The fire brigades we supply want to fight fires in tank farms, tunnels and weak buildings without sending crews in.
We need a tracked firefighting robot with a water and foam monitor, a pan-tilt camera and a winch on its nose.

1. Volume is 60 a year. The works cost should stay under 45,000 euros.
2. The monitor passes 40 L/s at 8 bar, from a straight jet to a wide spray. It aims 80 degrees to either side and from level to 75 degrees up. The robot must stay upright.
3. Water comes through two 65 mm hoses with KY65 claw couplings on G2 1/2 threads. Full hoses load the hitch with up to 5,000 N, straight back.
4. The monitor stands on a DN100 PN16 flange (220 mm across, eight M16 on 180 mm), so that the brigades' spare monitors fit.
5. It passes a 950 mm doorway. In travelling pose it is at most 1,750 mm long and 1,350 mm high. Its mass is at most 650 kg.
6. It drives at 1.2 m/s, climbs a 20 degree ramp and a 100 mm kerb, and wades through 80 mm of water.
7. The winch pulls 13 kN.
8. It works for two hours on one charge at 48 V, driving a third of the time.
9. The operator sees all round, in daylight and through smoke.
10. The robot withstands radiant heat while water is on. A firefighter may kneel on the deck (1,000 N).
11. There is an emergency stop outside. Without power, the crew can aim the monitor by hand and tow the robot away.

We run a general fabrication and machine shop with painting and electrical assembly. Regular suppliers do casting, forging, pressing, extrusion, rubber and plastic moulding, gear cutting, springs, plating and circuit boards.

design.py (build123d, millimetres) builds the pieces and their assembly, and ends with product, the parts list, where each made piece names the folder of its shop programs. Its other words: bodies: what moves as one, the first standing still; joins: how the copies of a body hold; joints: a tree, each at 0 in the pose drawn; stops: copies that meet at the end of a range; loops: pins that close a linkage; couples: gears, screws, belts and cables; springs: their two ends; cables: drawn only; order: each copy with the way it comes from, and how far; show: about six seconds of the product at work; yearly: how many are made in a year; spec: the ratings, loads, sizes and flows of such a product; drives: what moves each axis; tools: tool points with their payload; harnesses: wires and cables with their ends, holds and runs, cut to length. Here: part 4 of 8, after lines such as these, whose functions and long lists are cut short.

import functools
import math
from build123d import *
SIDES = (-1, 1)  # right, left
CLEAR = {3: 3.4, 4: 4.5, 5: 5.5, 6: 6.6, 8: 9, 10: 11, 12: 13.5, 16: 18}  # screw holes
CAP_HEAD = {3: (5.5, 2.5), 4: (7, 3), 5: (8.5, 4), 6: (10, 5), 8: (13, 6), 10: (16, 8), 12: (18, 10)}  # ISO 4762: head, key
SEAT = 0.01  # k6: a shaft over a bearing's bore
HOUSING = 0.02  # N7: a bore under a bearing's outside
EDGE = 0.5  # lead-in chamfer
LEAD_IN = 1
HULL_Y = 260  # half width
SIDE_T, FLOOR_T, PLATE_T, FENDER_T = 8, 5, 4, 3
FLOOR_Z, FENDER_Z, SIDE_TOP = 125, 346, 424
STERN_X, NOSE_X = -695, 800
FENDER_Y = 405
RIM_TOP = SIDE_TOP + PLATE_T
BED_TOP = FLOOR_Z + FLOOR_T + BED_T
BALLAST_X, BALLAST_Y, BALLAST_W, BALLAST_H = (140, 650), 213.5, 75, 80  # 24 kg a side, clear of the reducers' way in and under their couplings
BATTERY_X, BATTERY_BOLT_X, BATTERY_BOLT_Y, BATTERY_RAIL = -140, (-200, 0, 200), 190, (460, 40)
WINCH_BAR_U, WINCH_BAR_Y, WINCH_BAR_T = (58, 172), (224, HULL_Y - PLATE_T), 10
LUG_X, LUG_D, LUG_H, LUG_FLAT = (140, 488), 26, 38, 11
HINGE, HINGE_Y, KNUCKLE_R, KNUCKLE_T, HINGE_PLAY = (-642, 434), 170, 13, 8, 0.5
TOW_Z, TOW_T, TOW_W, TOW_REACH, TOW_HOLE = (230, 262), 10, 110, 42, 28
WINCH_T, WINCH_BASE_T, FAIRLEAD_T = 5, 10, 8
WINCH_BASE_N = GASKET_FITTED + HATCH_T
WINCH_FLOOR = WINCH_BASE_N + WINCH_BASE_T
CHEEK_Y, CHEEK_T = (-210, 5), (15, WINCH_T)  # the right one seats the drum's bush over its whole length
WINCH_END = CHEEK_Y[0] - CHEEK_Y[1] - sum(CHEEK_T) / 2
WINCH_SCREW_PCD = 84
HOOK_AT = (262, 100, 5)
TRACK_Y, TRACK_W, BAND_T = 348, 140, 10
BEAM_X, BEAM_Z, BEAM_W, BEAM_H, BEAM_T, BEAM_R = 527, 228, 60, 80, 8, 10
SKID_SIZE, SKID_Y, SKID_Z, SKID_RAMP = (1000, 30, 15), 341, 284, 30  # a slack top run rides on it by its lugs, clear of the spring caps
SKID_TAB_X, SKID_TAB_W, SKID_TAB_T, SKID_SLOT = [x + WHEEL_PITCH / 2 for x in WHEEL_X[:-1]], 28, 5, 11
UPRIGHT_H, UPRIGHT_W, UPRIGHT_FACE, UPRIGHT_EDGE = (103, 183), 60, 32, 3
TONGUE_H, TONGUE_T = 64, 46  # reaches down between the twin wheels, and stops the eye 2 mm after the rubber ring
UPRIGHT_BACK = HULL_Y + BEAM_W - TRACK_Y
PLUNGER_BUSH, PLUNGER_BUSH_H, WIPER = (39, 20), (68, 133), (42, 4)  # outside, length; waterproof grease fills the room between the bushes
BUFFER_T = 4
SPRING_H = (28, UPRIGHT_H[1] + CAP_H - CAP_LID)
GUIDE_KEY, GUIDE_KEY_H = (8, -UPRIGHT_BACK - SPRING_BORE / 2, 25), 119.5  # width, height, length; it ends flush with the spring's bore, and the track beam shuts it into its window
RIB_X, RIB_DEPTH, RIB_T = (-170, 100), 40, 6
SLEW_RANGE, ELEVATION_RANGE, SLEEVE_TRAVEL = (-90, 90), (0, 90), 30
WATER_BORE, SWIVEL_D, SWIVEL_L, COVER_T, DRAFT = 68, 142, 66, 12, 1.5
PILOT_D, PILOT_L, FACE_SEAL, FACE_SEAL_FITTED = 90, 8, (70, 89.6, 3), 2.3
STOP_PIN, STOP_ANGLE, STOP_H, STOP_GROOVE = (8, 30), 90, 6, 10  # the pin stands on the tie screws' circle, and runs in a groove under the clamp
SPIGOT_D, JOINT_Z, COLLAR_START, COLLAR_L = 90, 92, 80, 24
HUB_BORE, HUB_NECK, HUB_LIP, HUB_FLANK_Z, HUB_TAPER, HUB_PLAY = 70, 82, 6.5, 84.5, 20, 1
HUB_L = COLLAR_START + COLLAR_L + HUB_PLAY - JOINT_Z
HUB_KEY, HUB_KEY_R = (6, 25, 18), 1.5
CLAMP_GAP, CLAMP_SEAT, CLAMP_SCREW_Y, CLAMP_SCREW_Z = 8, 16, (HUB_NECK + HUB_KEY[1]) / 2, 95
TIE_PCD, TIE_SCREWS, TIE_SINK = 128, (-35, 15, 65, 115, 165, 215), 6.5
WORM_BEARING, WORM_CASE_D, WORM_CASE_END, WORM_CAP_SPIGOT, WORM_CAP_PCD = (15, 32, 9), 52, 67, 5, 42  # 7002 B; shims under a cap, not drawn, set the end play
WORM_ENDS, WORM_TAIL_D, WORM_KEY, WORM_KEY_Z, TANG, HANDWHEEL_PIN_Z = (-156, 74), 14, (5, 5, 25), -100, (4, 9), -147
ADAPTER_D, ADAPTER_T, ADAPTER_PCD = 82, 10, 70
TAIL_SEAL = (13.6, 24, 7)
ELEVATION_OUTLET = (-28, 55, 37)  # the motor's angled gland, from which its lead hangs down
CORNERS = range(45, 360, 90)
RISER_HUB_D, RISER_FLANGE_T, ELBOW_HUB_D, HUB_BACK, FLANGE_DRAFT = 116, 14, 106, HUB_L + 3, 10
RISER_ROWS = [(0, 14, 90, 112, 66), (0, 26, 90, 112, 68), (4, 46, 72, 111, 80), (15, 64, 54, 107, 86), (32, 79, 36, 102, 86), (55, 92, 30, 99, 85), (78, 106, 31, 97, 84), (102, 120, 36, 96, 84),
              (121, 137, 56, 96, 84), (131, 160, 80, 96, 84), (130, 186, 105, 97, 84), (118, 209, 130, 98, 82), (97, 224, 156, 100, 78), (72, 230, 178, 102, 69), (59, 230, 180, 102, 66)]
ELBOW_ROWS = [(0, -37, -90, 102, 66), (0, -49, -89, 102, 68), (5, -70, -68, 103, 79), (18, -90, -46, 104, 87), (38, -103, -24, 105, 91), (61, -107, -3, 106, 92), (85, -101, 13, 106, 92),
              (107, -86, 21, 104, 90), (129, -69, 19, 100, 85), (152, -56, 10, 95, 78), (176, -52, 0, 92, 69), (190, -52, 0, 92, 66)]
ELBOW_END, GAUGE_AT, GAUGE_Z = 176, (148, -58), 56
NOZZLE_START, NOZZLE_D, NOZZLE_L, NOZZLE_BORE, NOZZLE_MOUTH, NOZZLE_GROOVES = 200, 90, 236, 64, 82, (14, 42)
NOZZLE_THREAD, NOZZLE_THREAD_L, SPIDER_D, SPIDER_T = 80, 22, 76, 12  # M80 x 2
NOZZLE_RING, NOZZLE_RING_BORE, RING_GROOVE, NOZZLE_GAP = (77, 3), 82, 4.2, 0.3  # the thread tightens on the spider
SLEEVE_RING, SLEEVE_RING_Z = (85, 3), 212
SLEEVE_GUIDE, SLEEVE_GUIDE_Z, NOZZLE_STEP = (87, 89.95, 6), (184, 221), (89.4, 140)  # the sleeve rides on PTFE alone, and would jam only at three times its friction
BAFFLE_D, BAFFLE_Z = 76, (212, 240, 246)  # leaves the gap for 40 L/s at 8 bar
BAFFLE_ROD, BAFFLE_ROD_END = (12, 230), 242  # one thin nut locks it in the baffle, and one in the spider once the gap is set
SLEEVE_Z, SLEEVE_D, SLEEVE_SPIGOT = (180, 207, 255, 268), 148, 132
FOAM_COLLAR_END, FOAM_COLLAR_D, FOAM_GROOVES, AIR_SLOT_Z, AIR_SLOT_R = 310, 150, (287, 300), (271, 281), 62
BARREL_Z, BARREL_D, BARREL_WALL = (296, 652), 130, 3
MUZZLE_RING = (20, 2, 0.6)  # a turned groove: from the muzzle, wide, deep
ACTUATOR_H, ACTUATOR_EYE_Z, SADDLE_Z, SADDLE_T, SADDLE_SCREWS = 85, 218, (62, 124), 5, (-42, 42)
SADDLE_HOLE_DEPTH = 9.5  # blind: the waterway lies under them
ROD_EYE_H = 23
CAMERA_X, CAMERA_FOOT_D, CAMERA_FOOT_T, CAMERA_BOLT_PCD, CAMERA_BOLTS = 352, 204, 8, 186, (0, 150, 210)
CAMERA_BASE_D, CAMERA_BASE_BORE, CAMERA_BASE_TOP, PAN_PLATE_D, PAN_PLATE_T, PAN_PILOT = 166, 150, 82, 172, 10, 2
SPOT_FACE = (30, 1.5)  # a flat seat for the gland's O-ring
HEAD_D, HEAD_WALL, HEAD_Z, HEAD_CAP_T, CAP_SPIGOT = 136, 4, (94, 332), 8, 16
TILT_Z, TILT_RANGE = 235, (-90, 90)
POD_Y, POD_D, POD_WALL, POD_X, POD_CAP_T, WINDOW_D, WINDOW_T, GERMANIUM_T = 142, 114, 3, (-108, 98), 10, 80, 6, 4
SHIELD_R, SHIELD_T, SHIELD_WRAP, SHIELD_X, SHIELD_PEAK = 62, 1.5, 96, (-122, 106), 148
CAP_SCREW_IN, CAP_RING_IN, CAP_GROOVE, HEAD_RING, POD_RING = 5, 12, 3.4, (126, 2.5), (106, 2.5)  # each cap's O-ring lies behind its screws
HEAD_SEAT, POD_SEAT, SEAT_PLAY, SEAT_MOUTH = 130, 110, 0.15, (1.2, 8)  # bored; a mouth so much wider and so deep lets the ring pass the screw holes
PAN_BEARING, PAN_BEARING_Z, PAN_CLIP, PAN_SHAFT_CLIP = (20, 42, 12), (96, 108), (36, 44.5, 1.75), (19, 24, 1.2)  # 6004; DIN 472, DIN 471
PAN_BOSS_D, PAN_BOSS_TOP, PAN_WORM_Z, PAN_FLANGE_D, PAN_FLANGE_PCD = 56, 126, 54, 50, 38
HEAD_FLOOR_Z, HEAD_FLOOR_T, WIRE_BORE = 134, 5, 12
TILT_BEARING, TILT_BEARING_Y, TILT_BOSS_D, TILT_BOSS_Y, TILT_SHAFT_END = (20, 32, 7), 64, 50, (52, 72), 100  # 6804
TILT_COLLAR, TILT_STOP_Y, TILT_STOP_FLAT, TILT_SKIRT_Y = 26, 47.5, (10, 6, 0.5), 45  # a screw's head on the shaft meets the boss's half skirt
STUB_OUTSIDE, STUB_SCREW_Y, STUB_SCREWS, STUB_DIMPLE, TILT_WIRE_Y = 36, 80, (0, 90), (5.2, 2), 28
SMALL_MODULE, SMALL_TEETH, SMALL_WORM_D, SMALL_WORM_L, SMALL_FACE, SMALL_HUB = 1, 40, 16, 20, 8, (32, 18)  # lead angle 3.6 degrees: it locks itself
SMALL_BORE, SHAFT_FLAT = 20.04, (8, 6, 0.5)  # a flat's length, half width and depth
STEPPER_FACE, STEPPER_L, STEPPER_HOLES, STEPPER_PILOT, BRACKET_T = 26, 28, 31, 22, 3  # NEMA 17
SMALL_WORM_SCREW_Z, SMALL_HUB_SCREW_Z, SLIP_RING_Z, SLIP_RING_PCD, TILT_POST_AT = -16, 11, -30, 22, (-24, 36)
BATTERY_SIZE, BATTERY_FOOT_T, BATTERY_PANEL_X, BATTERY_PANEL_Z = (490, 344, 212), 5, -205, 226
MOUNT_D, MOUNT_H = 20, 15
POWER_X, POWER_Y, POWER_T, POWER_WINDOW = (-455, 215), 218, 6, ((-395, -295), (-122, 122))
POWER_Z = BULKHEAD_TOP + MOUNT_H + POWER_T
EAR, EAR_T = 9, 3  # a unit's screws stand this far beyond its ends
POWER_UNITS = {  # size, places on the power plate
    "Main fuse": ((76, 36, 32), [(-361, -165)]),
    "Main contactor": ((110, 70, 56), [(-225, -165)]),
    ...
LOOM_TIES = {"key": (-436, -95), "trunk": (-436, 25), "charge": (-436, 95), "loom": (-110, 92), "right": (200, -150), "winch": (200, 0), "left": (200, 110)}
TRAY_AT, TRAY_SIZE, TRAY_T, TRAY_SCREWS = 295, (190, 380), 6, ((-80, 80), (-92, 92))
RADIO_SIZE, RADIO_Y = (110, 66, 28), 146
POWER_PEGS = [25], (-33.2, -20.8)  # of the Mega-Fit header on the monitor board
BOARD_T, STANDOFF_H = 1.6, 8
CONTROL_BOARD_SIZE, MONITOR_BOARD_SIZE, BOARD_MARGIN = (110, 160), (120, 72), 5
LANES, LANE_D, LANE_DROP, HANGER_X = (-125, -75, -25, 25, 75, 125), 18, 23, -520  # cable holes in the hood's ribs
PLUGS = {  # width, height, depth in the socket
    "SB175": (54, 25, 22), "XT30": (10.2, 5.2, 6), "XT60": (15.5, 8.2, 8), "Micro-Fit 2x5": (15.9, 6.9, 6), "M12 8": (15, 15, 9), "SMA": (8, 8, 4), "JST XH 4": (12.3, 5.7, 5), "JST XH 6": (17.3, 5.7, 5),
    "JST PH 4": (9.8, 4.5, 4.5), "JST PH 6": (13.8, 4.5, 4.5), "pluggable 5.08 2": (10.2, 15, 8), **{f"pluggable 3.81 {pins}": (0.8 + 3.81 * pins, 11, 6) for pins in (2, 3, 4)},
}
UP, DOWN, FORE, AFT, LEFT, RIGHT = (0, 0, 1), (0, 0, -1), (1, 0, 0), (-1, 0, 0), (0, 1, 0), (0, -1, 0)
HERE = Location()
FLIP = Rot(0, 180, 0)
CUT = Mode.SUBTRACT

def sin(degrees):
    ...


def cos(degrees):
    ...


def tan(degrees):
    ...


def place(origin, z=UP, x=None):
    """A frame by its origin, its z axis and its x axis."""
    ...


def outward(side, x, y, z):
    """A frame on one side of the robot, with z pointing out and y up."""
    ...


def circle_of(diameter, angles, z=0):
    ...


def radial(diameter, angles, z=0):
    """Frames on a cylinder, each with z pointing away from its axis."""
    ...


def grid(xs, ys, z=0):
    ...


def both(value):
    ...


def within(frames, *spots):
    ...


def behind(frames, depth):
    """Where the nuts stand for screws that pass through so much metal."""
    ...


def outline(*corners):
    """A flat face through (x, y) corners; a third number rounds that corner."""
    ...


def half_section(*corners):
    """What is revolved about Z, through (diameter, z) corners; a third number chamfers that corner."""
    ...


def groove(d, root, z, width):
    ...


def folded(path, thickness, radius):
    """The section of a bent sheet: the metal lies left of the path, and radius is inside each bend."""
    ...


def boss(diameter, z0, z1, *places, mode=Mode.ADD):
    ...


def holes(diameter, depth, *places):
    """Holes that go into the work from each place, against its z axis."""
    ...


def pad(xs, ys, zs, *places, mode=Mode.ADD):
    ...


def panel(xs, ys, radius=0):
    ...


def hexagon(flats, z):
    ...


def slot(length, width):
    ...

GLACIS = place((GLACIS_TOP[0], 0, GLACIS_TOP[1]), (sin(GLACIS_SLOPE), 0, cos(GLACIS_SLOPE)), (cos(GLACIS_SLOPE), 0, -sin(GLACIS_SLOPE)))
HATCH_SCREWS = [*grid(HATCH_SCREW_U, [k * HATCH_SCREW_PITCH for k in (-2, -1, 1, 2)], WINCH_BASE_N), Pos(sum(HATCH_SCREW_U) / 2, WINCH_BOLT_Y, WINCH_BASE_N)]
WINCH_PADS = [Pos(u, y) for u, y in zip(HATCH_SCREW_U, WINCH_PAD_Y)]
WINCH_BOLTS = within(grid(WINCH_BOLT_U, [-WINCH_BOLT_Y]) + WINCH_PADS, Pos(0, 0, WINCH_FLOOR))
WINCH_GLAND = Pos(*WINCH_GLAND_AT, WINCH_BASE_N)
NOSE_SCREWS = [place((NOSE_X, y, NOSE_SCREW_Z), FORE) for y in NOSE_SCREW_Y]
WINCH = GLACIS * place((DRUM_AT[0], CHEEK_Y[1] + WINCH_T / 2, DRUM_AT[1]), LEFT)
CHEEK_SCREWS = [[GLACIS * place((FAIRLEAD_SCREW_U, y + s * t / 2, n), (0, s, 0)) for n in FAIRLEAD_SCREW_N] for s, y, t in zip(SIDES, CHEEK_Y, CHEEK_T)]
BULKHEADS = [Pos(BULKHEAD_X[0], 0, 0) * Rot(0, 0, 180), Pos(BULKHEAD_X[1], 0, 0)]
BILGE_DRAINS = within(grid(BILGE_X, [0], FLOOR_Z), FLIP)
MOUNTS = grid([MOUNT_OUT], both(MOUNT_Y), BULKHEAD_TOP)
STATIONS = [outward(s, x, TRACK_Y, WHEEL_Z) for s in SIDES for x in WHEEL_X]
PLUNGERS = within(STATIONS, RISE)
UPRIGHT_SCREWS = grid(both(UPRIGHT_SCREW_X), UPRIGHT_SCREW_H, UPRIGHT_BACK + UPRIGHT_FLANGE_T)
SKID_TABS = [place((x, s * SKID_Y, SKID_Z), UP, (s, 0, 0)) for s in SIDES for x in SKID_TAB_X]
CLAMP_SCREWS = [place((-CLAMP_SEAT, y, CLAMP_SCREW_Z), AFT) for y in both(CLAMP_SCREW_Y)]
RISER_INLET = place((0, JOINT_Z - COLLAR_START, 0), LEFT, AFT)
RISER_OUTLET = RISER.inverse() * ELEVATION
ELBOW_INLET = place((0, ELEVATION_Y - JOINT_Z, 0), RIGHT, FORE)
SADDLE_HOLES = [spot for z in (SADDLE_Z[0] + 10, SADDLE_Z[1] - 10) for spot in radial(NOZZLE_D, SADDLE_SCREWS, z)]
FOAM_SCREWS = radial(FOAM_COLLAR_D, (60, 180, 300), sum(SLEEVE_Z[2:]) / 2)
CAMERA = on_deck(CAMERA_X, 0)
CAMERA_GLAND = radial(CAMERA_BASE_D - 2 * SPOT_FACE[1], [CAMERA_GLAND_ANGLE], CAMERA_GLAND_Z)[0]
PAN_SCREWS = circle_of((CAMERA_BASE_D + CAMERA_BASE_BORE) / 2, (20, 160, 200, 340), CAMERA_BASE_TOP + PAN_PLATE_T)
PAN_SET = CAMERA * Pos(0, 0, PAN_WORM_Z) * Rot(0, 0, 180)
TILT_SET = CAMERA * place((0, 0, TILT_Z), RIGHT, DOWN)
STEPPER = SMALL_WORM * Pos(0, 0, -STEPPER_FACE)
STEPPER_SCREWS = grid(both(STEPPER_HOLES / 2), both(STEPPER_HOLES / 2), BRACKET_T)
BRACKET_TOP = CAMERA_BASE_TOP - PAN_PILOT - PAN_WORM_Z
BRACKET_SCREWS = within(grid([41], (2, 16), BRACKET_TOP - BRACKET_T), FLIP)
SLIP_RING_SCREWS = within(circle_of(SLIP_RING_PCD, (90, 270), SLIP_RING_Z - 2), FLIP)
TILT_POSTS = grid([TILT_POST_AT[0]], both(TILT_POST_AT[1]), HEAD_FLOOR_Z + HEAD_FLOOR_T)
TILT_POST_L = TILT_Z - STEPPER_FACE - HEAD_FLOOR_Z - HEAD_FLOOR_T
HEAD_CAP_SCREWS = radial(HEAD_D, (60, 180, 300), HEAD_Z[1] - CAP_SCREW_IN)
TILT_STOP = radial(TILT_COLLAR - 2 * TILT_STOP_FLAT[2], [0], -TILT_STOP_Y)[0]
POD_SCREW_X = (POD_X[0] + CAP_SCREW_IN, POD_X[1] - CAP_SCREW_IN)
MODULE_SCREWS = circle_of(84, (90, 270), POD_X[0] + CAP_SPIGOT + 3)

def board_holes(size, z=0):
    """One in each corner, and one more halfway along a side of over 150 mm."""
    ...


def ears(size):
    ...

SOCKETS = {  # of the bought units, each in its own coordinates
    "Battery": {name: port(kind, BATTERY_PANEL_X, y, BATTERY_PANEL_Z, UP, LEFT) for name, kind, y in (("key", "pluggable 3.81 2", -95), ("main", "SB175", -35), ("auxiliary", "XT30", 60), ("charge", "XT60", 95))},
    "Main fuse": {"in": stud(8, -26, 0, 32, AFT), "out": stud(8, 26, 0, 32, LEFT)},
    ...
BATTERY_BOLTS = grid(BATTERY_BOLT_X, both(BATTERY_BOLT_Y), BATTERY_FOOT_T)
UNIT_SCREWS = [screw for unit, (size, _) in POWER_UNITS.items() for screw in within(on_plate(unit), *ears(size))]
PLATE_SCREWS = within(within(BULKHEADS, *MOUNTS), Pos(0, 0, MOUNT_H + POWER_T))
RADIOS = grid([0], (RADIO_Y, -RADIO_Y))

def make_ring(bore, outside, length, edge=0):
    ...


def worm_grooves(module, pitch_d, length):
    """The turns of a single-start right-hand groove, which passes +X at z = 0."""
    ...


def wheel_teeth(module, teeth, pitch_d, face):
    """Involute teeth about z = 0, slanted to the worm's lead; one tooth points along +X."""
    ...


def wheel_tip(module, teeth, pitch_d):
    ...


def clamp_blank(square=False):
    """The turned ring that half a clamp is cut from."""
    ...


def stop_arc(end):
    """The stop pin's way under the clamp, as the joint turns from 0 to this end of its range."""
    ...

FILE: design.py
def clamp_half(end):
    """The half that stops the joint at this end of its range: the one on +X for the upper end."""
    side = 1 if end > 0 else -1
    with BuildPart() as half:
        add(clamp_blank())
        pad((side * CLAMP_GAP / 2, -side * SWIVEL_D), both(SWIVEL_D), (0, 2 * JOINT_Z), mode=CUT)
        if end:  # a stop at 0 needs no groove: the pin fills the gap between the halves, and meets this one's flat face
            with BuildSketch(Plane.XY.offset(COLLAR_START)):
                SlotArc(Edge.make_three_point_arc(*[spot.position for spot in stop_arc(end)]), STOP_GROOVE)
            extrude(amount=STOP_H, mode=CUT)
        if side > 0:
            holes(8, CLAMP_SEAT + 26, *CLAMP_SCREWS)
        else:
            holes(CLEAR[8], CLAMP_SEAT, *CLAMP_SCREWS)
            boss(CAP_HEAD[8][0] + 1, 0, SWIVEL_D / 2, *CLAMP_SCREWS, mode=CUT)
    return half.part


def make_hub_clamp():
    return clamp_half(SLEW_RANGE[1])


def make_slew_clamp_cap():
    return clamp_half(SLEW_RANGE[0])


def make_elevation_clamp_cap():
    return clamp_half(ELEVATION_RANGE[0])


def key_section(width):
    return panel(both(width / 2), both(HUB_KEY[1] / 2), HUB_KEY_R)


def make_hub_key():
    with BuildPart() as key:
        extrude(key_section(HUB_KEY[0] - 0.03), HUB_KEY[2] / 2, both=True)  # bright flat, h9
        boss(CLEAR[8], *both(HUB_KEY[0]), place((0, 0, 0), FORE), mode=CUT)
    return key.part


def worm_cap(bore, outside, *beyond):
    """A cap whose spigot bears on the outer ring of a worm bearing."""
    with BuildPart() as cap:
        revolve(half_section((bore, -WORM_CAP_SPIGOT), (WORM_BEARING[1] - 0.05, -WORM_CAP_SPIGOT, EDGE), (WORM_BEARING[1] - 0.05, 0), (outside, 0), (outside, ADAPTER_T, LEAD_IN), *beyond))
        holes(CLEAR[4], ADAPTER_T, *circle_of(WORM_CAP_PCD, CORNERS, ADAPTER_T))
    return cap.part


def make_worm_end_cap():
    return worm_cap(24, WORM_CASE_D, (0, ADAPTER_T), (0, ADAPTER_T - 2), (24, ADAPTER_T - 2))


def make_worm_tail_tube():
    end = -HANDWHEEL_PIN_Z - WORM_CASE_END - 10
    return worm_cap(TAIL_SEAL[1], WORM_CASE_D, (28, ADAPTER_T), (28, end, LEAD_IN), (WORM_TAIL_D + 1, end), (WORM_TAIL_D + 1, TAIL_SEAL[2]), TAIL_SEAL[1:])


def make_motor_adapter():
    with BuildPart() as adapter:
        add(worm_cap(24, ADAPTER_D, (24, ADAPTER_T, EDGE)))
        holes(7.5, 4.5, *circle_of(WORM_CAP_PCD, CORNERS, ADAPTER_T))
        holes(5, ADAPTER_T, *circle_of(ADAPTER_PCD, CORNERS, ADAPTER_T))
    return adapter.part


def make_slew_motor():
    with BuildPart() as motor:
        revolve(half_section((0, 20), (14.1, 20), (14.1, -2), (23.95, -2), (23.95, 0), (80, 0), (80, 5), (58, 5), (58, 44), (56, 44), (56, 46), (58, 46), (58, 104, 4), (0, 104)))
        holes(CLEAR[5], 5, *circle_of(ADAPTER_PCD, CORNERS, 5))
        boss(10, 27, 35, place((0, 0, 90), RIGHT))  # frees the brake for the handwheel
        sockets("Slew motor")
    return motor.part


def make_slew_motor_shaft():
    with BuildPart() as shaft:
        boss(14, -2.7, 19.8)
        pad(both(6.5), both(TANG[0] / 2), (-2.5 - TANG[1], 0))
    return shaft.part


def make_elevation_motor():
    """z runs along the worm, away from the swivel; the motor stands along -X."""
    with BuildPart() as motor:
        revolve(half_section((0, -WORM_CAP_SPIGOT), (WORM_BEARING[1] - 0.05, -WORM_CAP_SPIGOT, EDGE), (WORM_BEARING[1] - 0.05, 0), (WORM_CASE_D, 0), (WORM_CASE_D, 10), (0, 10)))
        extrude(Pos(0, 0, 10) * panel((-62, 28), (-28, 46), 12), 54)
        revolve(place((0, 18, 38), AFT) * half_section((0, 60), (54, 60), (54, 68), (64, 68), (64, 168, 3), (0, 168)), Axis((0, 18, 38), AFT))
        boss(24, -WORM_CAP_SPIGOT, 64, mode=CUT)
        boss(32, 26, 42, mode=CUT)
        holes(CLEAR[4], 64, *circle_of(WORM_CAP_PCD, CORNERS, 64))
        boss(10, 30, 38, place((-152, 18, 38), RIGHT))  # frees the brake for the handwheel
        boss(12, -12, 6, Pos(ELEVATION_OUTLET) * place((-12, 0, 0), LEFT))  # angled gland
        sockets("Elevation motor")
    return motor.part


def make_elevation_motor_hub():
    with BuildPart() as hub:
        revolve(half_section((WORM_TAIL_D, 6), (23.9, 6), (23.9, 26.1), (31.5, 26.1), (31.5, 41.9), (23.9, 41.9), (23.9, 64), (WORM_TAIL_D, 64)))
        pad((-WORM_TAIL_D / 2 - 2.3, 0), both(WORM_KEY[0] / 2), (6, 64), mode=CUT)
    return hub.part


def make_handwheel():
    with BuildPart() as wheel:
        boss(24, -8, 9)
        with Locations((0, 0, 12)):
            Torus(35, 4)
        for turn in CORNERS:
            extrude(Rot(0, 0, turn) * half_section((20, 1), (70, 10), (70, 14), (20, 7)), 3, both=True)
        boss(WORM_TAIL_D, -8, 9, mode=CUT)
        boss(4, *both(13), place((0, 0, 0), FORE), mode=CUT)
    return wheel.part


# ---------------------------------------------------------------- Waterways
def waterway(rows, column):
    """A loft through round sections that stand on the XY plane: the outside (column 0) or the bore (1)."""
    rings = [within([place((x, y, 0), (cos(heading), sin(heading), 0), DOWN)], *circle_of(sizes[column], range(0, 360, 30))) for x, y, heading, *sizes in rows]
    return Solid.make_loft([Wire([Edge.make_spline([spot.position for spot in ring], periodic=True)]) for ring in rings])


def flange_back(diameter, length):
    """The coned back of a cast flange, which draws from the sand."""
    return (0, -length - diameter / 2 * tan(FLANGE_DRAFT)), (diameter, -length)


def cast_flange(port, diameter, length):
    revolve(port * half_section(*flange_back(diameter, length), (diameter, 0), (0, 0)), Axis(port))


def clamp_hub(inlet, diameter):
    """Machines a cast boss into the hub that the clamp grips, with a notch for each key."""
    revolve(inlet * half_section((SPIGOT_D, 0), (diameter + 2, 0), (diameter + 2, HUB_L), (HUB_NECK, HUB_L), (HUB_NECK, HUB_LIP), (SPIGOT_D, HUB_LIP)), Axis(inlet), mode=CUT)
    boss(HUB_BORE, 0, HUB_LIP, inlet, mode=CUT)
    extrude([inlet * Pos(0, y) * key_section(HUB_KEY[0]) for y in both(CLAMP_SCREW_Y)], HUB_LIP, mode=CUT)


def make_riser():
    with BuildPart() as riser:
        add(waterway(RISER_ROWS, 0))
        cast_flange(RISER_INLET * FLIP, RISER_HUB_D, HUB_BACK)
        cast_flange(RISER_OUTLET, SWIVEL_D, RISER_FLANGE_T)
        add(waterway(RISER_ROWS, 1), mode=CUT)
        clamp_hub(RISER_INLET, RISER_HUB_D)
        holes(PILOT_D, PILOT_L + FACE_SEAL_FITTED, RISER_OUTLET)
        holes(6, RISER_FLANGE_T + 3, *within([RISER_OUTLET], *circle_of(TIE_PCD, TIE_SCREWS)))
    return riser.part


def gauge_boss():
    revolve(Pos(*GAUGE_AT) * half_section((0, 36), (26, 36), (22, GAUGE_Z), (0, GAUGE_Z)), Axis((*GAUGE_AT, 0), UP))


def make_elbow():
    with BuildPart() as elbow:
        add(waterway(ELBOW_ROWS, 0))
        cast_flange(ELBOW_INLET * FLIP, ELBOW_HUB_D, HUB_BACK)
        gauge_boss()
        split(bisect_by=Plane.YZ.offset(ELBOW_END), keep=Keep.BOTTOM)
        add(waterway(ELBOW_ROWS, 1), mode=CUT)
        clamp_hub(ELBOW_INLET, ELBOW_HUB_D)
        holes(10, 24, Pos(*GAUGE_AT, GAUGE_Z))
    return elbow.part


def make_pressure_gauge():
    with BuildPart() as gauge:
        revolve(half_section((0, -9), (10, -9), (10, 8), (52, 8, 2), (52, 30), (54, 30), (54, 35), (47, 35), (47, 33), (0, 33)))
        extrude(hexagon(14, 0), 8)
    return gauge.part


# ---------------------------------------------------------------- Nozzle
def make_outlet_nipple():
    back, root = ELBOW_END - NOZZLE_START, NOZZLE_RING[0]
    with BuildPart() as nipple:
        revolve(half_section((WATER_BORE, back), (ELBOW_ROWS[-1][3], back), (ELBOW_ROWS[-1][3], -NOZZLE_GAP, LEAD_IN), (root, -NOZZLE_GAP), (root, RING_GROOVE - NOZZLE_GAP), (NOZZLE_THREAD, RING_GROOVE - NOZZLE_GAP),
                             (NOZZLE_THREAD, NOZZLE_THREAD_L, 1.4), (WATER_BORE, NOZZLE_THREAD_L)))
    return nipple.part


def make_nozzle_body():
    d, shoulder, relief = NOZZLE_D - 0.1, NOZZLE_THREAD_L + SPIDER_T, NOZZLE_THREAD_L - 2
    slim, step = NOZZLE_STEP
    rear, front = (groove(slim, SLEEVE_GUIDE[0], z - 0.1, SLEEVE_GUIDE[2] + 0.2) for z in SLEEVE_GUIDE_Z)
    with BuildPart() as body:
        revolve(half_section((NOZZLE_THREAD, 4), (NOZZLE_RING_BORE, 4), (NOZZLE_RING_BORE, 0, EDGE), (d, 0, LEAD_IN),
                             *[corner for z in NOZZLE_GROOVES for corner in groove(d, d - 2, z, 2)], (d, step), (slim, step), *rear, *groove(slim, SLEEVE_RING[0], SLEEVE_RING_Z, RING_GROOVE), *front,
                             (slim, NOZZLE_L, LEAD_IN), (NOZZLE_MOUTH, NOZZLE_L), (NOZZLE_BORE, NOZZLE_L - 18), (NOZZLE_BORE, shoulder), (SPIDER_D + 0.4, shoulder), (SPIDER_D + 0.4, relief + 4),
                             (NOZZLE_THREAD + 1, relief + 4), (NOZZLE_THREAD + 1, relief), (NOZZLE_THREAD, relief)))
        holes(5, SADDLE_HOLE_DEPTH, *SADDLE_HOLES)
    return body.part


def make_spider():
    with BuildPart() as spider:
        with BuildSketch():
            Circle(SPIDER_D / 2)
            Circle(NOZZLE_BORE / 2 - 1, mode=CUT)
            Circle(12)
            with PolarLocations(NOZZLE_BORE / 4, 3):
                Rectangle(NOZZLE_BORE / 2, 8)
            Circle(6, mode=CUT)
        extrude(amount=SPIDER_T)
    return spider.part


def make_baffle():
    start, rim, end = BAFFLE_Z
    with BuildPart() as baffle:
        revolve(half_section((12, start), (20, start), (BAFFLE_D, rim), (BAFFLE_D, end, LEAD_IN), (12, end)))
    return baffle.part


def make_baffle_rod():
    with BuildPart() as rod:
        boss(BAFFLE_ROD[0], -BAFFLE_ROD[1], 0)
    return rod.part


def make_pattern_sleeve():
    start, step, shoulder, end = SLEEVE_Z
    with BuildPart() as sleeve:
        revolve(half_section((NOZZLE_D, start, 1.5), (112, start), (138, step - 9), (138, step), (SLEEVE_D, step, 2), (SLEEVE_D, shoulder, LEAD_IN), (SLEEVE_SPIGOT - 0.1, shoulder),
                             *groove(SLEEVE_SPIGOT - 0.1, SLEEVE_SPIGOT - 2, (shoulder + end - CLEAR[6]) / 2, CLEAR[6]), (SLEEVE_SPIGOT - 0.1, end, LEAD_IN), (120, end), (NOZZLE_D, end - 10)))
        holes(6, 16, *radial(SLEEVE_D, [0], ACTUATOR_EYE_Z))
    return sleeve.part


def make_foam_collar():
    start, d, throat = SLEEVE_Z[2], FOAM_COLLAR_D, BARREL_D - 2
    with BuildPart() as collar:
        revolve(half_section((SLEEVE_SPIGOT, start, EDGE), (d, start, LEAD_IN), *[corner for z in FOAM_GROOVES for corner in groove(d, d - 5, z, 4)], (d, FOAM_COLLAR_END, 3),
                             (BARREL_D + 0.2, FOAM_COLLAR_END, EDGE), (BARREL_D + 0.2, BARREL_Z[0]), (throat, BARREL_Z[0]), (throat, AIR_SLOT_Z[1] + 3), (SLEEVE_SPIGOT, AIR_SLOT_Z[1] + 3)))
        pad((AIR_SLOT_R, d), both(d), AIR_SLOT_Z, *[Rot(0, 0, a) for a in range(0, 360, 90)], mode=CUT)  # air inlets
        holes(6, 12, *FOAM_SCREWS)
    return collar.part


def make_foam_barrel():
    length, (back, width, depth) = BARREL_Z[1] - BARREL_Z[0], MUZZLE_RING
    with BuildPart() as barrel:
        add(make_ring(BARREL_D - 2 * BARREL_WALL, BARREL_D, length))
        revolve(half_section(*groove(BARREL_D, BARREL_D - 2 * depth, length - back - width, width)), mode=CUT)
    return barrel.part


def make_nozzle_actuator():
    rod = Pos(ACTUATOR_H, 0)
    with BuildPart() as actuator:
        revolve(Rot(0, 0, -55) * half_section((NOZZLE_D - 0.1, SADDLE_Z[0]), (NOZZLE_D + 2 * SADDLE_T, SADDLE_Z[0]), (NOZZLE_D + 2 * SADDLE_T, SADDLE_Z[1]), (NOZZLE_D - 0.1, SADDLE_Z[1])), revolution_arc=110)
        pad((NOZZLE_D / 2 + 2, ACTUATOR_H), both(10), (76, 104))
        extrude(Pos(ACTUATOR_H, 0, 74) * slot(50, 44), 30)  # gearbox
        revolve(rod * half_section((0, -4), (42, -4, 4), (42, 74), (0, 74)), Axis((ACTUATOR_H, 0, 0), UP))
        boss(32, 104, 146, rod)
        boss(27, 146, 174, rod)
        boss(18.1, 108, 174, rod, mode=CUT)
        boss(CLEAR[5], -1, SADDLE_T, *SADDLE_HOLES, mode=CUT)
        sockets("Nozzle actuator")
    return actuator.part


def make_nozzle_actuator_rod():
    eye = radial(SLEEVE_D, [0], ACTUATOR_EYE_Z)
    with BuildPart() as rod:
        boss(18, 108 + SLEEVE_TRAVEL, ACTUATOR_EYE_Z, Pos(ACTUATOR_H, 0))
        boss(20, 0, ROD_EYE_H, *eye)
        boss(6.2, 0, ROD_EYE_H, *eye, mode=CUT)
    return rod.part


# ---------------------------------------------------------------- Camera
def make_camera_foot():
    with BuildPart() as foot:
        boss(CAMERA_FOOT_D, 0, CAMERA_FOOT_T)
        holes(CLEAR[8], CAMERA_FOOT_T, *circle_of(CAMERA_BOLT_PCD, CAMERA_BOLTS, CAMERA_FOOT_T))
    return foot.part


def make_camera_base():
    with BuildPart() as base:
        boss(CAMERA_BASE_D, CAMERA_FOOT_T, CAMERA_BASE_TOP)
        boss(CAMERA_BASE_BORE, CAMERA_FOOT_T, CAMERA_BASE_TOP, mode=CUT)
        boss(SPOT_FACE[0], 0, SPOT_FACE[1] + 1, CAMERA_GLAND, mode=CUT)
        holes(20, 12, CAMERA_GLAND)
        holes(4, PAN_PLATE_T + 10, *PAN_SCREWS)
    return base.part


def make_pan_plate():
    low, top, seat, clip = CAMERA_BASE_TOP - PAN_PILOT, CAMERA_BASE_TOP + PAN_PLATE_T, PAN_BEARING[1] - HOUSING, PAN_BEARING_Z[1] + PAN_BEARING[2]
    with BuildPart() as plate:
        revolve(half_section((PAN_CLIP[0], low), (CAMERA_BASE_BORE - 0.5, low, EDGE), (CAMERA_BASE_BORE - 0.5, CAMERA_BASE_TOP), (PAN_PLATE_D, CAMERA_BASE_TOP, LEAD_IN), (PAN_PLATE_D, top, 2), (PAN_BOSS_D, top),
                             (PAN_BOSS_D, PAN_BOSS_TOP, LEAD_IN), (seat, PAN_BOSS_TOP, EDGE), *groove(seat, PAN_CLIP[1], clip, PAN_CLIP[2] + 0.1)[::-1], (seat, PAN_BEARING_Z[0]), (PAN_CLIP[0], PAN_BEARING_Z[0])))
        holes(CLEAR[4], PAN_PLATE_T, *PAN_SCREWS)
        holes(4, BRACKET_T + 8, *within([CAMERA.inverse() * PAN_SET], *BRACKET_SCREWS))
    return plate.part


def shaft_flat(z):
    """A flat for a set screw on a 20 mm shaft."""
    length, half, depth = SHAFT_FLAT
    pad(both(depth), both(half), both(length / 2), Pos(PAN_BEARING[0] / 2, 0, z), mode=CUT)

def make_pan_spindle():
    seat, low, shoulder, clip = PAN_BEARING[0] + SEAT, PAN_WORM_Z - SMALL_FACE / 2 - 2, PAN_BEARING_Z[1] + PAN_BEARING[2], PAN_SHAFT_CLIP[2] + 0.1
    with BuildPart() as spindle:
        revolve(half_section((WIRE_BORE, low), (seat, low, EDGE), *groove(seat, PAN_SHAFT_CLIP[0], PAN_BEARING_Z[0] - clip, clip), (seat, shoulder), (26, shoulder), (26, HEAD_FLOOR_Z - 6),
                             (PAN_FLANGE_D, HEAD_FLOOR_Z - 6), (PAN_FLANGE_D, HEAD_FLOOR_Z), (seat, HEAD_FLOOR_Z), (seat, HEAD_FLOOR_Z + HEAD_FLOOR_T, EDGE), (WIRE_BORE, HEAD_FLOOR_Z + HEAD_FLOOR_T)))
        holes(4, 6, *circle_of(PAN_FLANGE_PCD, CORNERS, HEAD_FLOOR_Z))
        shaft_flat(PAN_WORM_Z + SMALL_HUB_SCREW_Z)
    return spindle.part


def camera_wheel_blank():
    hub, top = SMALL_HUB
    with BuildPart() as blank:
        boss(wheel_tip(SMALL_MODULE, SMALL_TEETH, SMALL_WORM_D), *both(SMALL_FACE / 2))
        boss(hub, 0, top)
        boss(SMALL_BORE, -SMALL_FACE, top, mode=CUT)
    return blank.part


def make_camera_wheel():
    hub, top = SMALL_HUB
    with BuildPart() as wheel:
        add(wheel_teeth(SMALL_MODULE, SMALL_TEETH, SMALL_WORM_D, SMALL_FACE))
        boss(hub, 0, top)
        boss(SMALL_BORE, -SMALL_FACE, top, mode=CUT)
        holes(4, hub / 2, *radial(hub, [270], SMALL_HUB_SCREW_Z))
    return wheel.part


def camera_worm_blank():
    tip, hub, end = SMALL_WORM_D + 2 * SMALL_MODULE, 13, SMALL_WORM_L / 2
    with BuildPart() as blank:
        revolve(half_section((5, 5 - STEPPER_FACE), (hub, 5 - STEPPER_FACE, EDGE), (hub, -end), (tip, -end), (tip, end), (5, end)))
    return blank.part


def make_camera_worm():
    with BuildPart() as worm:
        add(camera_worm_blank())
        for turn in worm_grooves(SMALL_MODULE, SMALL_WORM_D, SMALL_WORM_L):
            add(turn, mode=CUT)
        holes(3, 7, *radial(14, [180], SMALL_WORM_SCREW_Z))
    return worm.part


def make_stepper():
    with BuildPart() as stepper:
        pad(both(21), both(21), (-STEPPER_L, 0))
        chamfer(stepper.edges().filter_by(Axis.Z), 4)
        boss(STEPPER_PILOT, 0, 2)
        pad(both(18), (21, 29), (1 - STEPPER_L, -1))  # driver
        boss(24, -STEPPER_L - 7, -STEPPER_L)  # encoder
        boss(5.1, -20, 2, mode=CUT)
        holes(3, BRACKET_T + 5, *STEPPER_SCREWS)
        sockets("Stepper")
    return stepper.part


def make_stepper_shaft():
    with BuildPart() as shaft:
        boss(4.98, -19.9, 24)
        pad((-3, -2), both(3), (6, 24), mode=CUT)
    return shaft.part


def stepper_holes(frame):
    boss(STEPPER_PILOT + 0.3, 0, BRACKET_T, frame, mode=CUT)
    holes(CLEAR[3], BRACKET_T, *within([frame], *STEPPER_SCREWS))


def make_pan_bracket():
    web = STEPPER_FACE - BRACKET_T
    with BuildPart() as bracket:
        extrude(Plane.XZ.offset(-24) * folded([(50, BRACKET_TOP), (web, BRACKET_TOP), (web, SLIP_RING_Z + BRACKET_T), (-16, SLIP_RING_Z + BRACKET_T)], BRACKET_T, BRACKET_T), 74)
        stepper_holes(STEPPER)
        holes(CLEAR[4], BRACKET_T, *BRACKET_SCREWS)
        boss(13, SLIP_RING_Z, SLIP_RING_Z + BRACKET_T, mode=CUT)
        holes(3, BRACKET_T + 2, *SLIP_RING_SCREWS)
    return bracket.part


def make_slip_ring():
    with BuildPart() as ring:
        boss(30, SLIP_RING_Z - 2, SLIP_RING_Z)
        boss(12.5, SLIP_RING_Z - 8, SLIP_RING_Z + 21)
        boss(7.1, SLIP_RING_Z + 8, SLIP_RING_Z + 21, mode=CUT)
        holes(CLEAR[3], 2, *SLIP_RING_SCREWS)
    return ring.part


def make_slip_ring_rotor():
    with BuildPart() as rotor:
        boss(7, SLIP_RING_Z + 8.1, 0)
        boss(WIRE_BORE - 0.1, SLIP_RING_Z + 21.5, 4)
    return rotor.part


def bored_end(seat):
    """The corners (diameter, depth) of a tube's seat for a cap."""
    wider, deep = SEAT_MOUTH
    return [(seat + wider, 0), (seat + wider, deep), (seat, deep + 1.7), (seat, CAP_SPIGOT + 1)]


def cap_seat(seat, end, inward):
    revolve(half_section((0, end), *[(d, end + inward * depth) for d, depth in bored_end(seat)], (0, end + inward * (CAP_SPIGOT + 1))), mode=CUT)


def cap_spigot(seat, ring, end, inward):
    """A cap's corners from the tube's end to the spigot's tip."""
    d = seat - SEAT_PLAY
    corners = [*bored_end(d)[:3], *groove(d, ring[0], CAP_RING_IN - CAP_GROOVE / 2, CAP_GROOVE), (d, CAP_SPIGOT, LEAD_IN)]
    return [(d, end + inward * depth, *edge) for d, depth, *edge in corners]


def make_head_tube():
    with BuildPart() as tube:
        boss(HEAD_D, *HEAD_Z)
        boss(HEAD_D - 2 * HEAD_WALL, *HEAD_Z, mode=CUT)
        cap_seat(HEAD_SEAT, HEAD_Z[1], -1)
        holes(TILT_BOSS_D, 20, *radial(HEAD_D, (90, 270), TILT_Z))
        holes(CLEAR[4], 2 * HEAD_WALL, *HEAD_CAP_SCREWS)
    return tube.part


def make_head_floor():
    with BuildPart() as floor:
        boss(HEAD_D - 2 * HEAD_WALL - 0.4, HEAD_FLOOR_Z, HEAD_FLOOR_Z + HEAD_FLOOR_T)
        holes(PAN_BEARING[0] + 0.2, HEAD_FLOOR_T, Pos(0, 0, HEAD_FLOOR_Z + HEAD_FLOOR_T))
        holes(CLEAR[4], HEAD_FLOOR_T, *circle_of(PAN_FLANGE_PCD, CORNERS, HEAD_FLOOR_Z + HEAD_FLOOR_T))
        holes(4, HEAD_FLOOR_T, *TILT_POSTS)
    return floor.part


def make_head_cap():
    hollow, top = HEAD_SEAT - 26, HEAD_Z[1]
    with BuildPart() as cap:
        revolve(half_section((0, top + 4), (hollow, top + 4), (hollow, top - CAP_SPIGOT), *cap_spigot(HEAD_SEAT, HEAD_RING, top, -1)[::-1],
                             (HEAD_D + 2, top, EDGE), (HEAD_D + 2, top + HEAD_CAP_T, 2), (0, top + HEAD_CAP_T)))
        holes(4, 13, *HEAD_CAP_SCREWS)
    return cap.part


def tilt_boss_blank(seat):
    inner, outer = TILT_SKIRT_Y, TILT_BOSS_Y[1]
    with BuildPart() as blank:
        revolve(half_section((28, inner), (TILT_BOSS_D - 0.1, inner, LEAD_IN), (TILT_BOSS_D - 0.1, outer, LEAD_IN), (seat, outer, EDGE + (TILT_BEARING[1] - seat) / 2), (seat, TILT_BEARING_Y), (28, TILT_BEARING_Y)))
    return blank.part


def make_tilt_boss():
    with BuildPart() as hub:
        add(tilt_boss_blank(TILT_BEARING[1] - HOUSING))
        pad((-CAP_HEAD[5][0] / 2, TILT_BOSS_D), both(TILT_BOSS_D), (TILT_SKIRT_Y, TILT_BOSS_Y[0]), mode=CUT)
    return hub.part


def tilt_shaft_blank():
    """The bearings slide over its ends, and are tight only on their seats. Its collar stands between the left bearing and the worm wheel."""
    seat, slim, out = TILT_BEARING[0] + SEAT, TILT_BEARING[0] - 0.04, TILT_BEARING_Y + TILT_BEARING[2]
    with BuildPart() as blank:
        revolve(half_section((WIRE_BORE, -TILT_SHAFT_END), (slim, -TILT_SHAFT_END, EDGE), (slim, -out - 1), (seat, -out), (seat, -TILT_BEARING_Y), (23, -TILT_BEARING_Y), (23, 2 - TILT_BEARING_Y),
                             (TILT_COLLAR, 2 - TILT_BEARING_Y), (TILT_COLLAR, -SMALL_FACE / 2), (seat, -SMALL_FACE / 2), (seat, out), (slim, out + 1), (slim, TILT_SHAFT_END, EDGE), (WIRE_BORE, TILT_SHAFT_END)))
    return blank.part


def make_tilt_shaft():
    length, half, depth = TILT_STOP_FLAT
    with BuildPart() as shaft:
        add(tilt_shaft_blank())
        holes(9, 10, *radial(TILT_COLLAR, [0], -TILT_WIRE_Y))  # for the wires: its edge and the bore's ends are dressed round by hand
        holes(*STUB_DIMPLE, *[spot for z in both(STUB_SCREW_Y) for spot in radial(TILT_BEARING[0], STUB_SCREWS, z)])
        shaft_flat(SMALL_HUB_SCREW_Z)
        pad(both(half), both(length / 2), (0, 2 * depth), TILT_STOP, mode=CUT)
        holes(5, 9, TILT_STOP)
    return shaft.part


def make_tilt_plate():
    with BuildPart() as plate:
        extrude(Pos(0, 0, TILT_Z - STEPPER_FACE) * outline((-4, -44, 4), (-4, 44, 4), (-34, 44, 4), (-51, 24, 4), (-51, -24, 4), (-34, -44, 4)), BRACKET_T)
        stepper_holes(CAMERA.inverse() * TILT_SET * STEPPER)
        boss(CLEAR[4], 0, TILT_POST_L + BRACKET_T, *TILT_POSTS, mode=CUT)
    return plate.part


def make_tilt_post():
    return make_ring(5, 12, TILT_POST_L)


def make_pod_stub():
    start, end, bore = TILT_BEARING_Y + TILT_BEARING[2], TILT_SHAFT_END, SMALL_BORE
    with BuildPart() as stub:
        revolve(half_section((bore, start), (23.6, start), (23.6, start + 2), (STUB_OUTSIDE - 0.1, start + 2, EDGE), (STUB_OUTSIDE - 0.1, end, EDGE), (bore, end)))
        holes(5, STUB_OUTSIDE / 2, *radial(STUB_OUTSIDE, STUB_SCREWS, STUB_SCREW_Y))
    return stub.part


def make_pod_tube():
    with BuildPart() as tube:
        boss(POD_D, *POD_X)
        boss(POD_D - 2 * POD_WALL, *POD_X, mode=CUT)
        for end, s in zip(POD_X, SIDES):
            cap_seat(POD_SEAT, end, -s)
        holes(STUB_OUTSIDE, 20, *radial(POD_D, [90]))
        holes(CLEAR[4], 2 * POD_WALL, *[spot for x in POD_SCREW_X for spot in radial(POD_D, (0, 180), x)])
    return tube.part


def make_pod_back():
    end = POD_X[0]
    with BuildPart() as back:
        revolve(half_section((0, end - POD_CAP_T), (POD_D, end - POD_CAP_T, 4), (POD_D, end), *cap_spigot(POD_SEAT, POD_RING, end, 1),
                             (WINDOW_D - 12, end + CAP_SPIGOT), (WINDOW_D - 12, end - 4), (0, end - 4)))
        holes(4, 14, *radial(POD_D, (0, 180), POD_SCREW_X[0]), *MODULE_SCREWS)
    return back.part


def make_pod_bezel():
    end = POD_X[1]
    with BuildPart() as bezel:
        revolve(half_section((WINDOW_D + 2, end - CAP_SPIGOT), *cap_spigot(POD_SEAT, POD_RING, end, -1)[::-1], (POD_D, end),
                             (POD_D, end + POD_CAP_T, 3), (WINDOW_D - 12, end + POD_CAP_T, 2), (WINDOW_D - 12, end + 4), (WINDOW_D + 2, end + 4)))
        holes(4, 13, *radial(POD_D, (0, 180), POD_SCREW_X[1]))
    return bezel.part


def make_pod_window(thickness=WINDOW_T):
    with BuildPart() as window:
        boss(WINDOW_D, POD_X[1] + 4 - thickness, POD_X[1] + 4)
    return window.part


def make_imager(piece, width, lens):
    back = POD_X[0] + CAP_SPIGOT
    with BuildPart() as imager:
        extrude(Pos(0, 0, back) * panel(both(16), both(48), 4), 3)
        extrude(Pos(0, 0, back) * panel(both(width / 2), both(width / 2), 4), 64)
        boss(lens, back, POD_X[1] - 14)
        holes(CLEAR[4], 3, *MODULE_SCREWS)
        sockets(piece)
    return imager.part


def make_right_sunshield():
    back, front = SHIELD_X
    hem = SHIELD_R * cos(SHIELD_WRAP)
    side_view = outline((hem, back, 16), (SHIELD_R + 4, back + 4), (SHIELD_R + 4, SHIELD_PEAK + 3), (hem, front, 20))
    skin = Face.revolve(Edge.make_line((-SHIELD_R, 0, back - 1), (-SHIELD_R, 0, SHIELD_PEAK + 9)), 360, Axis.Z)
    with BuildPart() as shield:
        notch = Solid.make_cylinder(STUB_OUTSIDE / 2 + 4, POD_D, Plane.XZ)
        sheet = (skin & (Solid.extrude(Plane.XZ.offset(POD_D) * side_view, (0, 2 * POD_D, 0)) - notch)).faces()[0]
        thicken(sheet, SHIELD_T, normal_override=FORE)
        boss(CLEAR[4], -1, 2 * SHIELD_T, *[spot for x in POD_SCREW_X for spot in radial(2 * SHIELD_R, [0], x)], mode=CUT)
    return shield.part


def make_left_sunshield():
    with BuildPart() as shield:
        mirror(make_right_sunshield(), Plane.XZ)
    return shield.part


# ---------------------------------------------------------------- Electrics
def sockets(piece):
    """A unit's studs, plug shrouds and lead outlets."""
    for kind, spot in SOCKETS[piece].values():
        if kind in PLUGS:
            width, height, depth = PLUGS[kind]
            pad(both(width / 2 + 1.4), both(height / 2 + 1.4), (-4, depth), spot)
            pad(both(width / 2 + 0.2), both(height / 2 + 0.2), (depth - 1.5, depth), spot, mode=CUT)
        elif kind == "lead":
            boss(10, -8, 0, spot)
        else:
            boss(int(kind.removeprefix("ring M")), 0, 10, spot)


def make_battery():
    length, width, height = BATTERY_SIZE
    with BuildPart() as battery:
        extrude(panel(both(length / 2), both(width / 2), 8), height)
        extrude(panel(both(BATTERY_RAIL[0] / 2 - 10), both(BATTERY_BOLT_Y + 14), 6), BATTERY_FOOT_T)
        pad(both(26), both(110), (height, BATTERY_PANEL_Z), Pos(BATTERY_PANEL_X, 0))
        for x in both(150):  # lifting handles
            pad(both(8), both(60), (height, height + 28), Pos(x, 0))
            pad(both(8), both(50), (height, height + 20), Pos(x, 0), mode=CUT)
        sockets("Battery")
        holes(CLEAR[8], BATTERY_FOOT_T, *BATTERY_BOLTS)
    return battery.part


def make_rubber_mount():
    with BuildPart() as mount:
        revolve(half_section((0, -18), (6, -18), (6, 0), (MOUNT_D, 0), (MOUNT_D, MOUNT_H), (6, MOUNT_H), (6, MOUNT_H - 8), (0, MOUNT_H - 8)))
    return mount.part


def make_power_plate():
    with BuildPart() as plate:
        extrude(Pos(0, 0, POWER_Z) * panel(POWER_X, both(POWER_Y), 10), -POWER_T)
        extrude(Pos(0, 0, POWER_Z) * panel(*POWER_WINDOW, 12), -POWER_T, mode=CUT)
        extrude([Pos(x, y + dy, POWER_Z) * slot(10, 5) for x, y in LOOM_TIES.values() for dy in both(6)], -POWER_T, mode=CUT)
        holes(CLEAR[6], POWER_T, *PLATE_SCREWS)
        holes(4, EAR_T + POWER_T, *UNIT_SCREWS)
    return plate.part


def make_radio_tray():
    with BuildPart() as tray:
        extrude(panel(*(both(side / 2) for side in TRAY_SIZE), 10), -TRAY_T)
        holes(CLEAR[8], TRAY_T, *grid(*TRAY_SCREWS))
        holes(4, EAR_T + TRAY_T, *within(RADIOS, *ears(RADIO_SIZE)))
        holes(3, TRAY_T, *board_holes(CONTROL_BOARD_SIZE))
    return tray.part


def make_unit(piece, fins=0, size=None):
    """A cased electrical unit on two ears."""
    length, width, height = size = size or POWER_UNITS[piece][0]
    with BuildPart() as unit:
        extrude(panel(both(length / 2), both(width / 2), 4), height)
        extrude(slot(length + 2 * EAR + 14, 16), EAR_T)
        holes(CLEAR[4], EAR_T, *ears(size))
        if fins:
            pad(both(length / 2 - 30), both(2.5), (height - 12, height), *grid([0], [9 * (k - (fins - 1) / 2) for k in range(fins)]), mode=CUT)
        sockets(piece)
    return unit.part


def bare_board(size):
    with BuildPart() as board:
        extrude(panel(*(both(side / 2) for side in size)), BOARD_T)
        holes(3.2, BOARD_T, *board_holes(size, BOARD_T))
    return board.part


def make_control_board():
    return bare_board(CONTROL_BOARD_SIZE)


def make_monitor_board():
    with BuildPart() as board:
        add(bare_board(MONITOR_BOARD_SIZE))
        holes(3, BOARD_T, *grid(*POWER_PEGS, BOARD_T))
    return board.part


def make_standoff():
    with BuildPart() as standoff:
        extrude(hexagon(5.5, 0), STANDOFF_H)
        boss(3, -6, 0)
        holes(3, 6, Pos(0, 0, STANDOFF_H))
    return standoff.part


def make_weld_bush():
    with BuildPart() as bush:
        boss(6, 0, STANDOFF_H)
        holes(3, 6, Pos(0, 0, STANDOFF_H))
    return bush.part


def make_operator(head, height, behind):
    """A button, switch or socket for a 22 mm panel hole."""
    with BuildPart() as operator:
        revolve(half_section((0, -behind), (20, -behind), (20, -16), (22, -16), (22, 0), (29, 0), (29, 6), (22, 6), (22, height / 2), (head, height / 2), (head, height, 3), (0, height)))
    return operator.part


def make_grommet(bore):
    neck, lip = RIB_T / 2, RIB_T / 2 + 2
    with BuildPart() as grommet:
        revolve(half_section((bore, -lip), (LANE_D + 3, -lip, LEAD_IN), *groove(LANE_D + 3, LANE_D, -neck, RIB_T), (LANE_D + 3, lip, LEAD_IN), (bore, lip)))
    return grommet.part


def make_panel_nut():
    with BuildPart() as nut:
        extrude(hexagon(27, 0), 5)
        boss(22, 0, 5, mode=CUT)
    return nut.part


# ---------------------------------------------------------------- Where the copies of each piece stand
AT = {
    # Hull
    "Hull floor": [HERE],
    "Hull side": grid([0], both(HULL_Y - SIDE_T / 2)),
    "Coaming": grid([0], both(HULL_Y - PLATE_T / 2)),
    "Stern plate": [HERE],
    "Glacis": [HERE],
    "Winch bar": [GLACIS * Pos(sum(WINCH_BAR_U) / 2, 0, -PLATE_T) * Rot(0, 0, 180)],
    "Winch pad": within([GLACIS * Pos(0, 0, -PLATE_T)], *WINCH_PADS),
    "Winch web": [HERE],
    "Fender": grid([0], both((HULL_Y + FENDER_Y) / 2)),
    "Hull rim": [Pos(0, 0, SIDE_TOP)],
    "Hood seal": [Pos(0, 0, RIM_TOP)],
    "Bulkhead": BULKHEADS,
    "Weld nut": behind(within(BULKHEADS, *MOUNTS), PLATE_T) + behind(within([GLACIS], *HATCH_SCREWS), WINCH_BASE_N + PLATE_T) + behind(NOSE_SCREWS, PLATE_T),
    "Nose screw": NOSE_SCREWS,
    "Reducer bed": [Pos(0, 0, BED_TOP)],
    "Battery rail": grid([BATTERY_X], both(BATTERY_BOLT_Y), BED_TOP),
    "Ballast bar": grid([0], both(BALLAST_Y), FLOOR_Z + FLOOR_T),
    "Hull lug": [place((LUG_X[1], s * (HULL_Y + LUG_FLAT), RIM_TOP), UP, (s, 0, 0)) for s in SIDES],
    "Strut post": [place((LUG_X[0], s * (HULL_Y + LUG_FLAT), RIM_TOP), UP, (s, 0, 0)) for s in SIDES],
    "Hull knuckle": grid([0], [y + dy for y in both(HINGE_Y) for dy in both(KNUCKLE_T + HINGE_PLAY)]),
    "Tow eye": [Pos(STERN_X, 0, z) for z in TOW_Z],
    "Hitch pin": [Pos(STERN_X - TOW_REACH, 0, TOW_Z[1] + TOW_T)],
    "Bilge drain": BILGE_DRAINS,
    "Hatch gasket": [GLACIS],
    "Hatch washer": within([GLACIS * Pos(0, 0, -WINCH_BASE_N)], *HATCH_SCREWS),
    "Winch washer": within([GLACIS * Pos(0, 0, -WINCH_FLOOR)], *WINCH_BOLTS),
    "Hatch cover": [GLACIS],
    "Hatch screw": within([GLACIS], *HATCH_SCREWS),
    # Winch
    "Winch base": [GLACIS],
    "Winch cheek": [GLACIS * Pos(0, CHEEK_Y[0], 0)],
    "Motor cheek": [GLACIS * Pos(0, CHEEK_Y[1], 0)],
    "Fairlead": [GLACIS],
    "Fairlead screw": CHEEK_SCREWS[1],
    "Cheek screw": CHEEK_SCREWS[0],
    "Winch bolt": within([GLACIS], *WINCH_BOLTS),
    "Winch motor": [WINCH],
    "Winch drum": [WINCH],
    "Winch shaft": [WINCH],
    "Drum bush": [WINCH * Pos(0, 0, WINCH_END)],
    "Winch screw": within([WINCH], *within(circle_of(WINCH_SCREW_PCD, range(45, 360, 90), -WINCH_T), FLIP)),
    "Winch hook": [GLACIS * Pos(*HOOK_AT) * Rot(0, 0, 90) * Rot(180, 0, 0)],
    "Winch gland": [GLACIS * WINCH_GLAND],
    # Tracks and suspension
    "Track": grid([0], both(TRACK_Y)),
    "Track cord": grid([0], both(TRACK_Y)),
    "Track beam": [outward(s, 0, HULL_Y + BEAM_W / 2, BEAM_Z) for s in SIDES],
    "Skid tab": SKID_TABS,
    "Skid rail": grid([0], both(SKID_Y), SKID_Z + SKID_SIZE[2] / 2),
    "Skid screw": behind(SKID_TABS, SKID_TAB_T),
    "Upright": STATIONS,
    "Upright screw": within(STATIONS, *UPRIGHT_SCREWS),
    "Plunger": PLUNGERS,
    "Plunger bush": within(PLUNGERS, *[Pos(0, 0, h) for h in PLUNGER_BUSH_H]),
    "Plunger wiper": within(PLUNGERS, Pos(0, 0, TONGUE_H)),
    "Guide key": within(STATIONS, place((0, GUIDE_KEY_H, UPRIGHT_BACK), UP, LEFT)),
    "Wheel spring": within(PLUNGERS, Pos(0, 0, SPRING_H[0])),
    "Bump ring": within(PLUNGERS, Pos(0, 0, SPRING_H[1] - BUFFER_T)),
    "Spring cap": within(PLUNGERS, Pos(0, 0, UPRIGHT_H[1])),
